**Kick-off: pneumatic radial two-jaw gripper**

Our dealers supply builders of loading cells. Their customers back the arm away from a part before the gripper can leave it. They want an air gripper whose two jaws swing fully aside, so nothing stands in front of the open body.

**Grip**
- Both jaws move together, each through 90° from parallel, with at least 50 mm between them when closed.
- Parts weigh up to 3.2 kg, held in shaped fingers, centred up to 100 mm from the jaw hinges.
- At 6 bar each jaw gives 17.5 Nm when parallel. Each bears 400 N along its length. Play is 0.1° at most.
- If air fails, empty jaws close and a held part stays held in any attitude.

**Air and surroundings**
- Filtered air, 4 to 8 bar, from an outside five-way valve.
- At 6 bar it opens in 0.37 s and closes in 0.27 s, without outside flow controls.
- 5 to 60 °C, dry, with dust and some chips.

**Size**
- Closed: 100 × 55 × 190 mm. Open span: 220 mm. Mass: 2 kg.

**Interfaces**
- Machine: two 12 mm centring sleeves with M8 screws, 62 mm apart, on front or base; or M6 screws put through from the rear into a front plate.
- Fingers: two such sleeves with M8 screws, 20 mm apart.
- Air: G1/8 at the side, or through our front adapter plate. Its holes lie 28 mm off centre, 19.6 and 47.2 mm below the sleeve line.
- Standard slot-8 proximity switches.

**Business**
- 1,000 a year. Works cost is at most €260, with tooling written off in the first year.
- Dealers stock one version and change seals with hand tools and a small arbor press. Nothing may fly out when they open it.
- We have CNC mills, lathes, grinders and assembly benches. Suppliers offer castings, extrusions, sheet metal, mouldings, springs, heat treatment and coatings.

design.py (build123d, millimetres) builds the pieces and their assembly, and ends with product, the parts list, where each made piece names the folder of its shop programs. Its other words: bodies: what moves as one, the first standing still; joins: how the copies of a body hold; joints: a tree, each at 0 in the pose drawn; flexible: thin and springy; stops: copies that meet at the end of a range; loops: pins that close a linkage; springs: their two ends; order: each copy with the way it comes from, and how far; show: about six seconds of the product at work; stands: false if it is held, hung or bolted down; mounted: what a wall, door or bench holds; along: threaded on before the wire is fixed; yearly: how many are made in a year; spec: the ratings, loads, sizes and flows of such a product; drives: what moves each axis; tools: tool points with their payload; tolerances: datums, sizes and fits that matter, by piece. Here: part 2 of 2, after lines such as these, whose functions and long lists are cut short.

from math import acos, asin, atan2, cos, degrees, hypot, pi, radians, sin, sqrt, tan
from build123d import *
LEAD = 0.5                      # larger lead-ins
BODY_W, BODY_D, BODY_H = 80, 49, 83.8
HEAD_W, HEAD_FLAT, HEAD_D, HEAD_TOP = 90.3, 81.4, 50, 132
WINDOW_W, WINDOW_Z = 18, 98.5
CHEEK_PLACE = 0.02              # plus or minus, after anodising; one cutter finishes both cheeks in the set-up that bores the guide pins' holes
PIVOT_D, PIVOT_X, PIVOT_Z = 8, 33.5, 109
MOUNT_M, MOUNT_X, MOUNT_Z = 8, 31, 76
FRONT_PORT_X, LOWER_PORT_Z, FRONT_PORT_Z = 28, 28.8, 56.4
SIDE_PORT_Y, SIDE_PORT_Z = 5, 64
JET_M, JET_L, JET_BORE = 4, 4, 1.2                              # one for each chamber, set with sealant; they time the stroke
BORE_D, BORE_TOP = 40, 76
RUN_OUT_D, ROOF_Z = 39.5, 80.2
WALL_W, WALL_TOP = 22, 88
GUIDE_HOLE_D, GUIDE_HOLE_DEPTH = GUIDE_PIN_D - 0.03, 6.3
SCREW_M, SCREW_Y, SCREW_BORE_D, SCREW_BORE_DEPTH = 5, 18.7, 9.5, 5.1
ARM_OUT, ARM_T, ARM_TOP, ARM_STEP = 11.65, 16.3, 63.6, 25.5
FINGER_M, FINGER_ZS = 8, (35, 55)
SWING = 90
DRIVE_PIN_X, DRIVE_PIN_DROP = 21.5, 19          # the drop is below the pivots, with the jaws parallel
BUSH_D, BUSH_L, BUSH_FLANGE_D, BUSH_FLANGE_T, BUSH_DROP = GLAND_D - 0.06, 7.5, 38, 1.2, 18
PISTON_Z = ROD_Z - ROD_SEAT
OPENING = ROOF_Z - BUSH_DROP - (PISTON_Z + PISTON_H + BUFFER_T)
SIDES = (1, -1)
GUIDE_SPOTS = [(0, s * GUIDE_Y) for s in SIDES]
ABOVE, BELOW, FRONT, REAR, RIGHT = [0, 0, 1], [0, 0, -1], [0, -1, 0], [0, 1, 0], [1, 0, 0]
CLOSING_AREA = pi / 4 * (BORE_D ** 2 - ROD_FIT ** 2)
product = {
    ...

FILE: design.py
    "show": [
        {"move": {"piston": OPENING}, "seconds": 1.5},
        {"move": {"piston": 0}, "seconds": 1.5},
        {"move": {"piston": OPENING / 2}, "seconds": 0.6},
        {"move": {"piston": 0}, "seconds": 0.6},
        {"move": {"piston": OPENING}, "seconds": 0.9},
        {"move": {"piston": 0}, "seconds": 0.9},
    ],
    "tolerances": {"Housing": {
        "general": "ISO 2768-mK",
        "datums": [[DRIVE_PIN_X, SCREW_Y + LEAD, HEAD_TOP], *[[x, y, WALL_TOP - GUIDE_HOLE_DEPTH / 2] for x, y in GUIDE_SPOTS]],
        "features": [{"at": [k * PIVOT_X, s * WINDOW_W / 2, PIVOT_Z + PIVOT_D], "place": CHEEK_PLACE} for k in SIDES for s in SIDES]}},
    "mounted": ["Housing-1"],
    "stands": False,
    "spec": {
        "grams": 1770,
        "size": [HEAD_W, HEAD_D, PIVOT_Z + ARM_TOP],
        "mates": [["Housing-1", "G1/8"], ["Housing-1", "M8"], ["Housing-1", f"holes {2 * MOUNT_X}"], ["Jaw-1", "M8"]],
        "loads": [
            {"in": "Housing-1", "bar": 8},
            {"on": "Jaw-1", "newtons": 400, "way": BELOW, "at": [PIVOT_X + ARM_OUT, 0, PIVOT_Z + FINGER_ZS[0]]},
            {"joint": "right jaw", "newton_metres": 17.5},
        ],
        "work": [{"drive": "piston", "by": "fluid", "out": "right jaw", "travel": SWING, "rated": round(0.6 * CLOSING_AREA)}],
        "flows": [
            {"of": "air", "bar": 8, "in": [BODY_W / 2 - 1, SIDE_PORT_Y, LOWER_PORT_Z], "out": [BORE_D / 2 - 4, 0, PISTON_Z - 1.5], "bore": JET_BORE},
            {"of": "air", "bar": 8, "in": [BODY_W / 2 - 1, SIDE_PORT_Y, SIDE_PORT_Z], "out": [BORE_D / 4, 0, ROOF_Z - BUSH_DROP - 10], "bore": JET_BORE},
        ],
    },
}
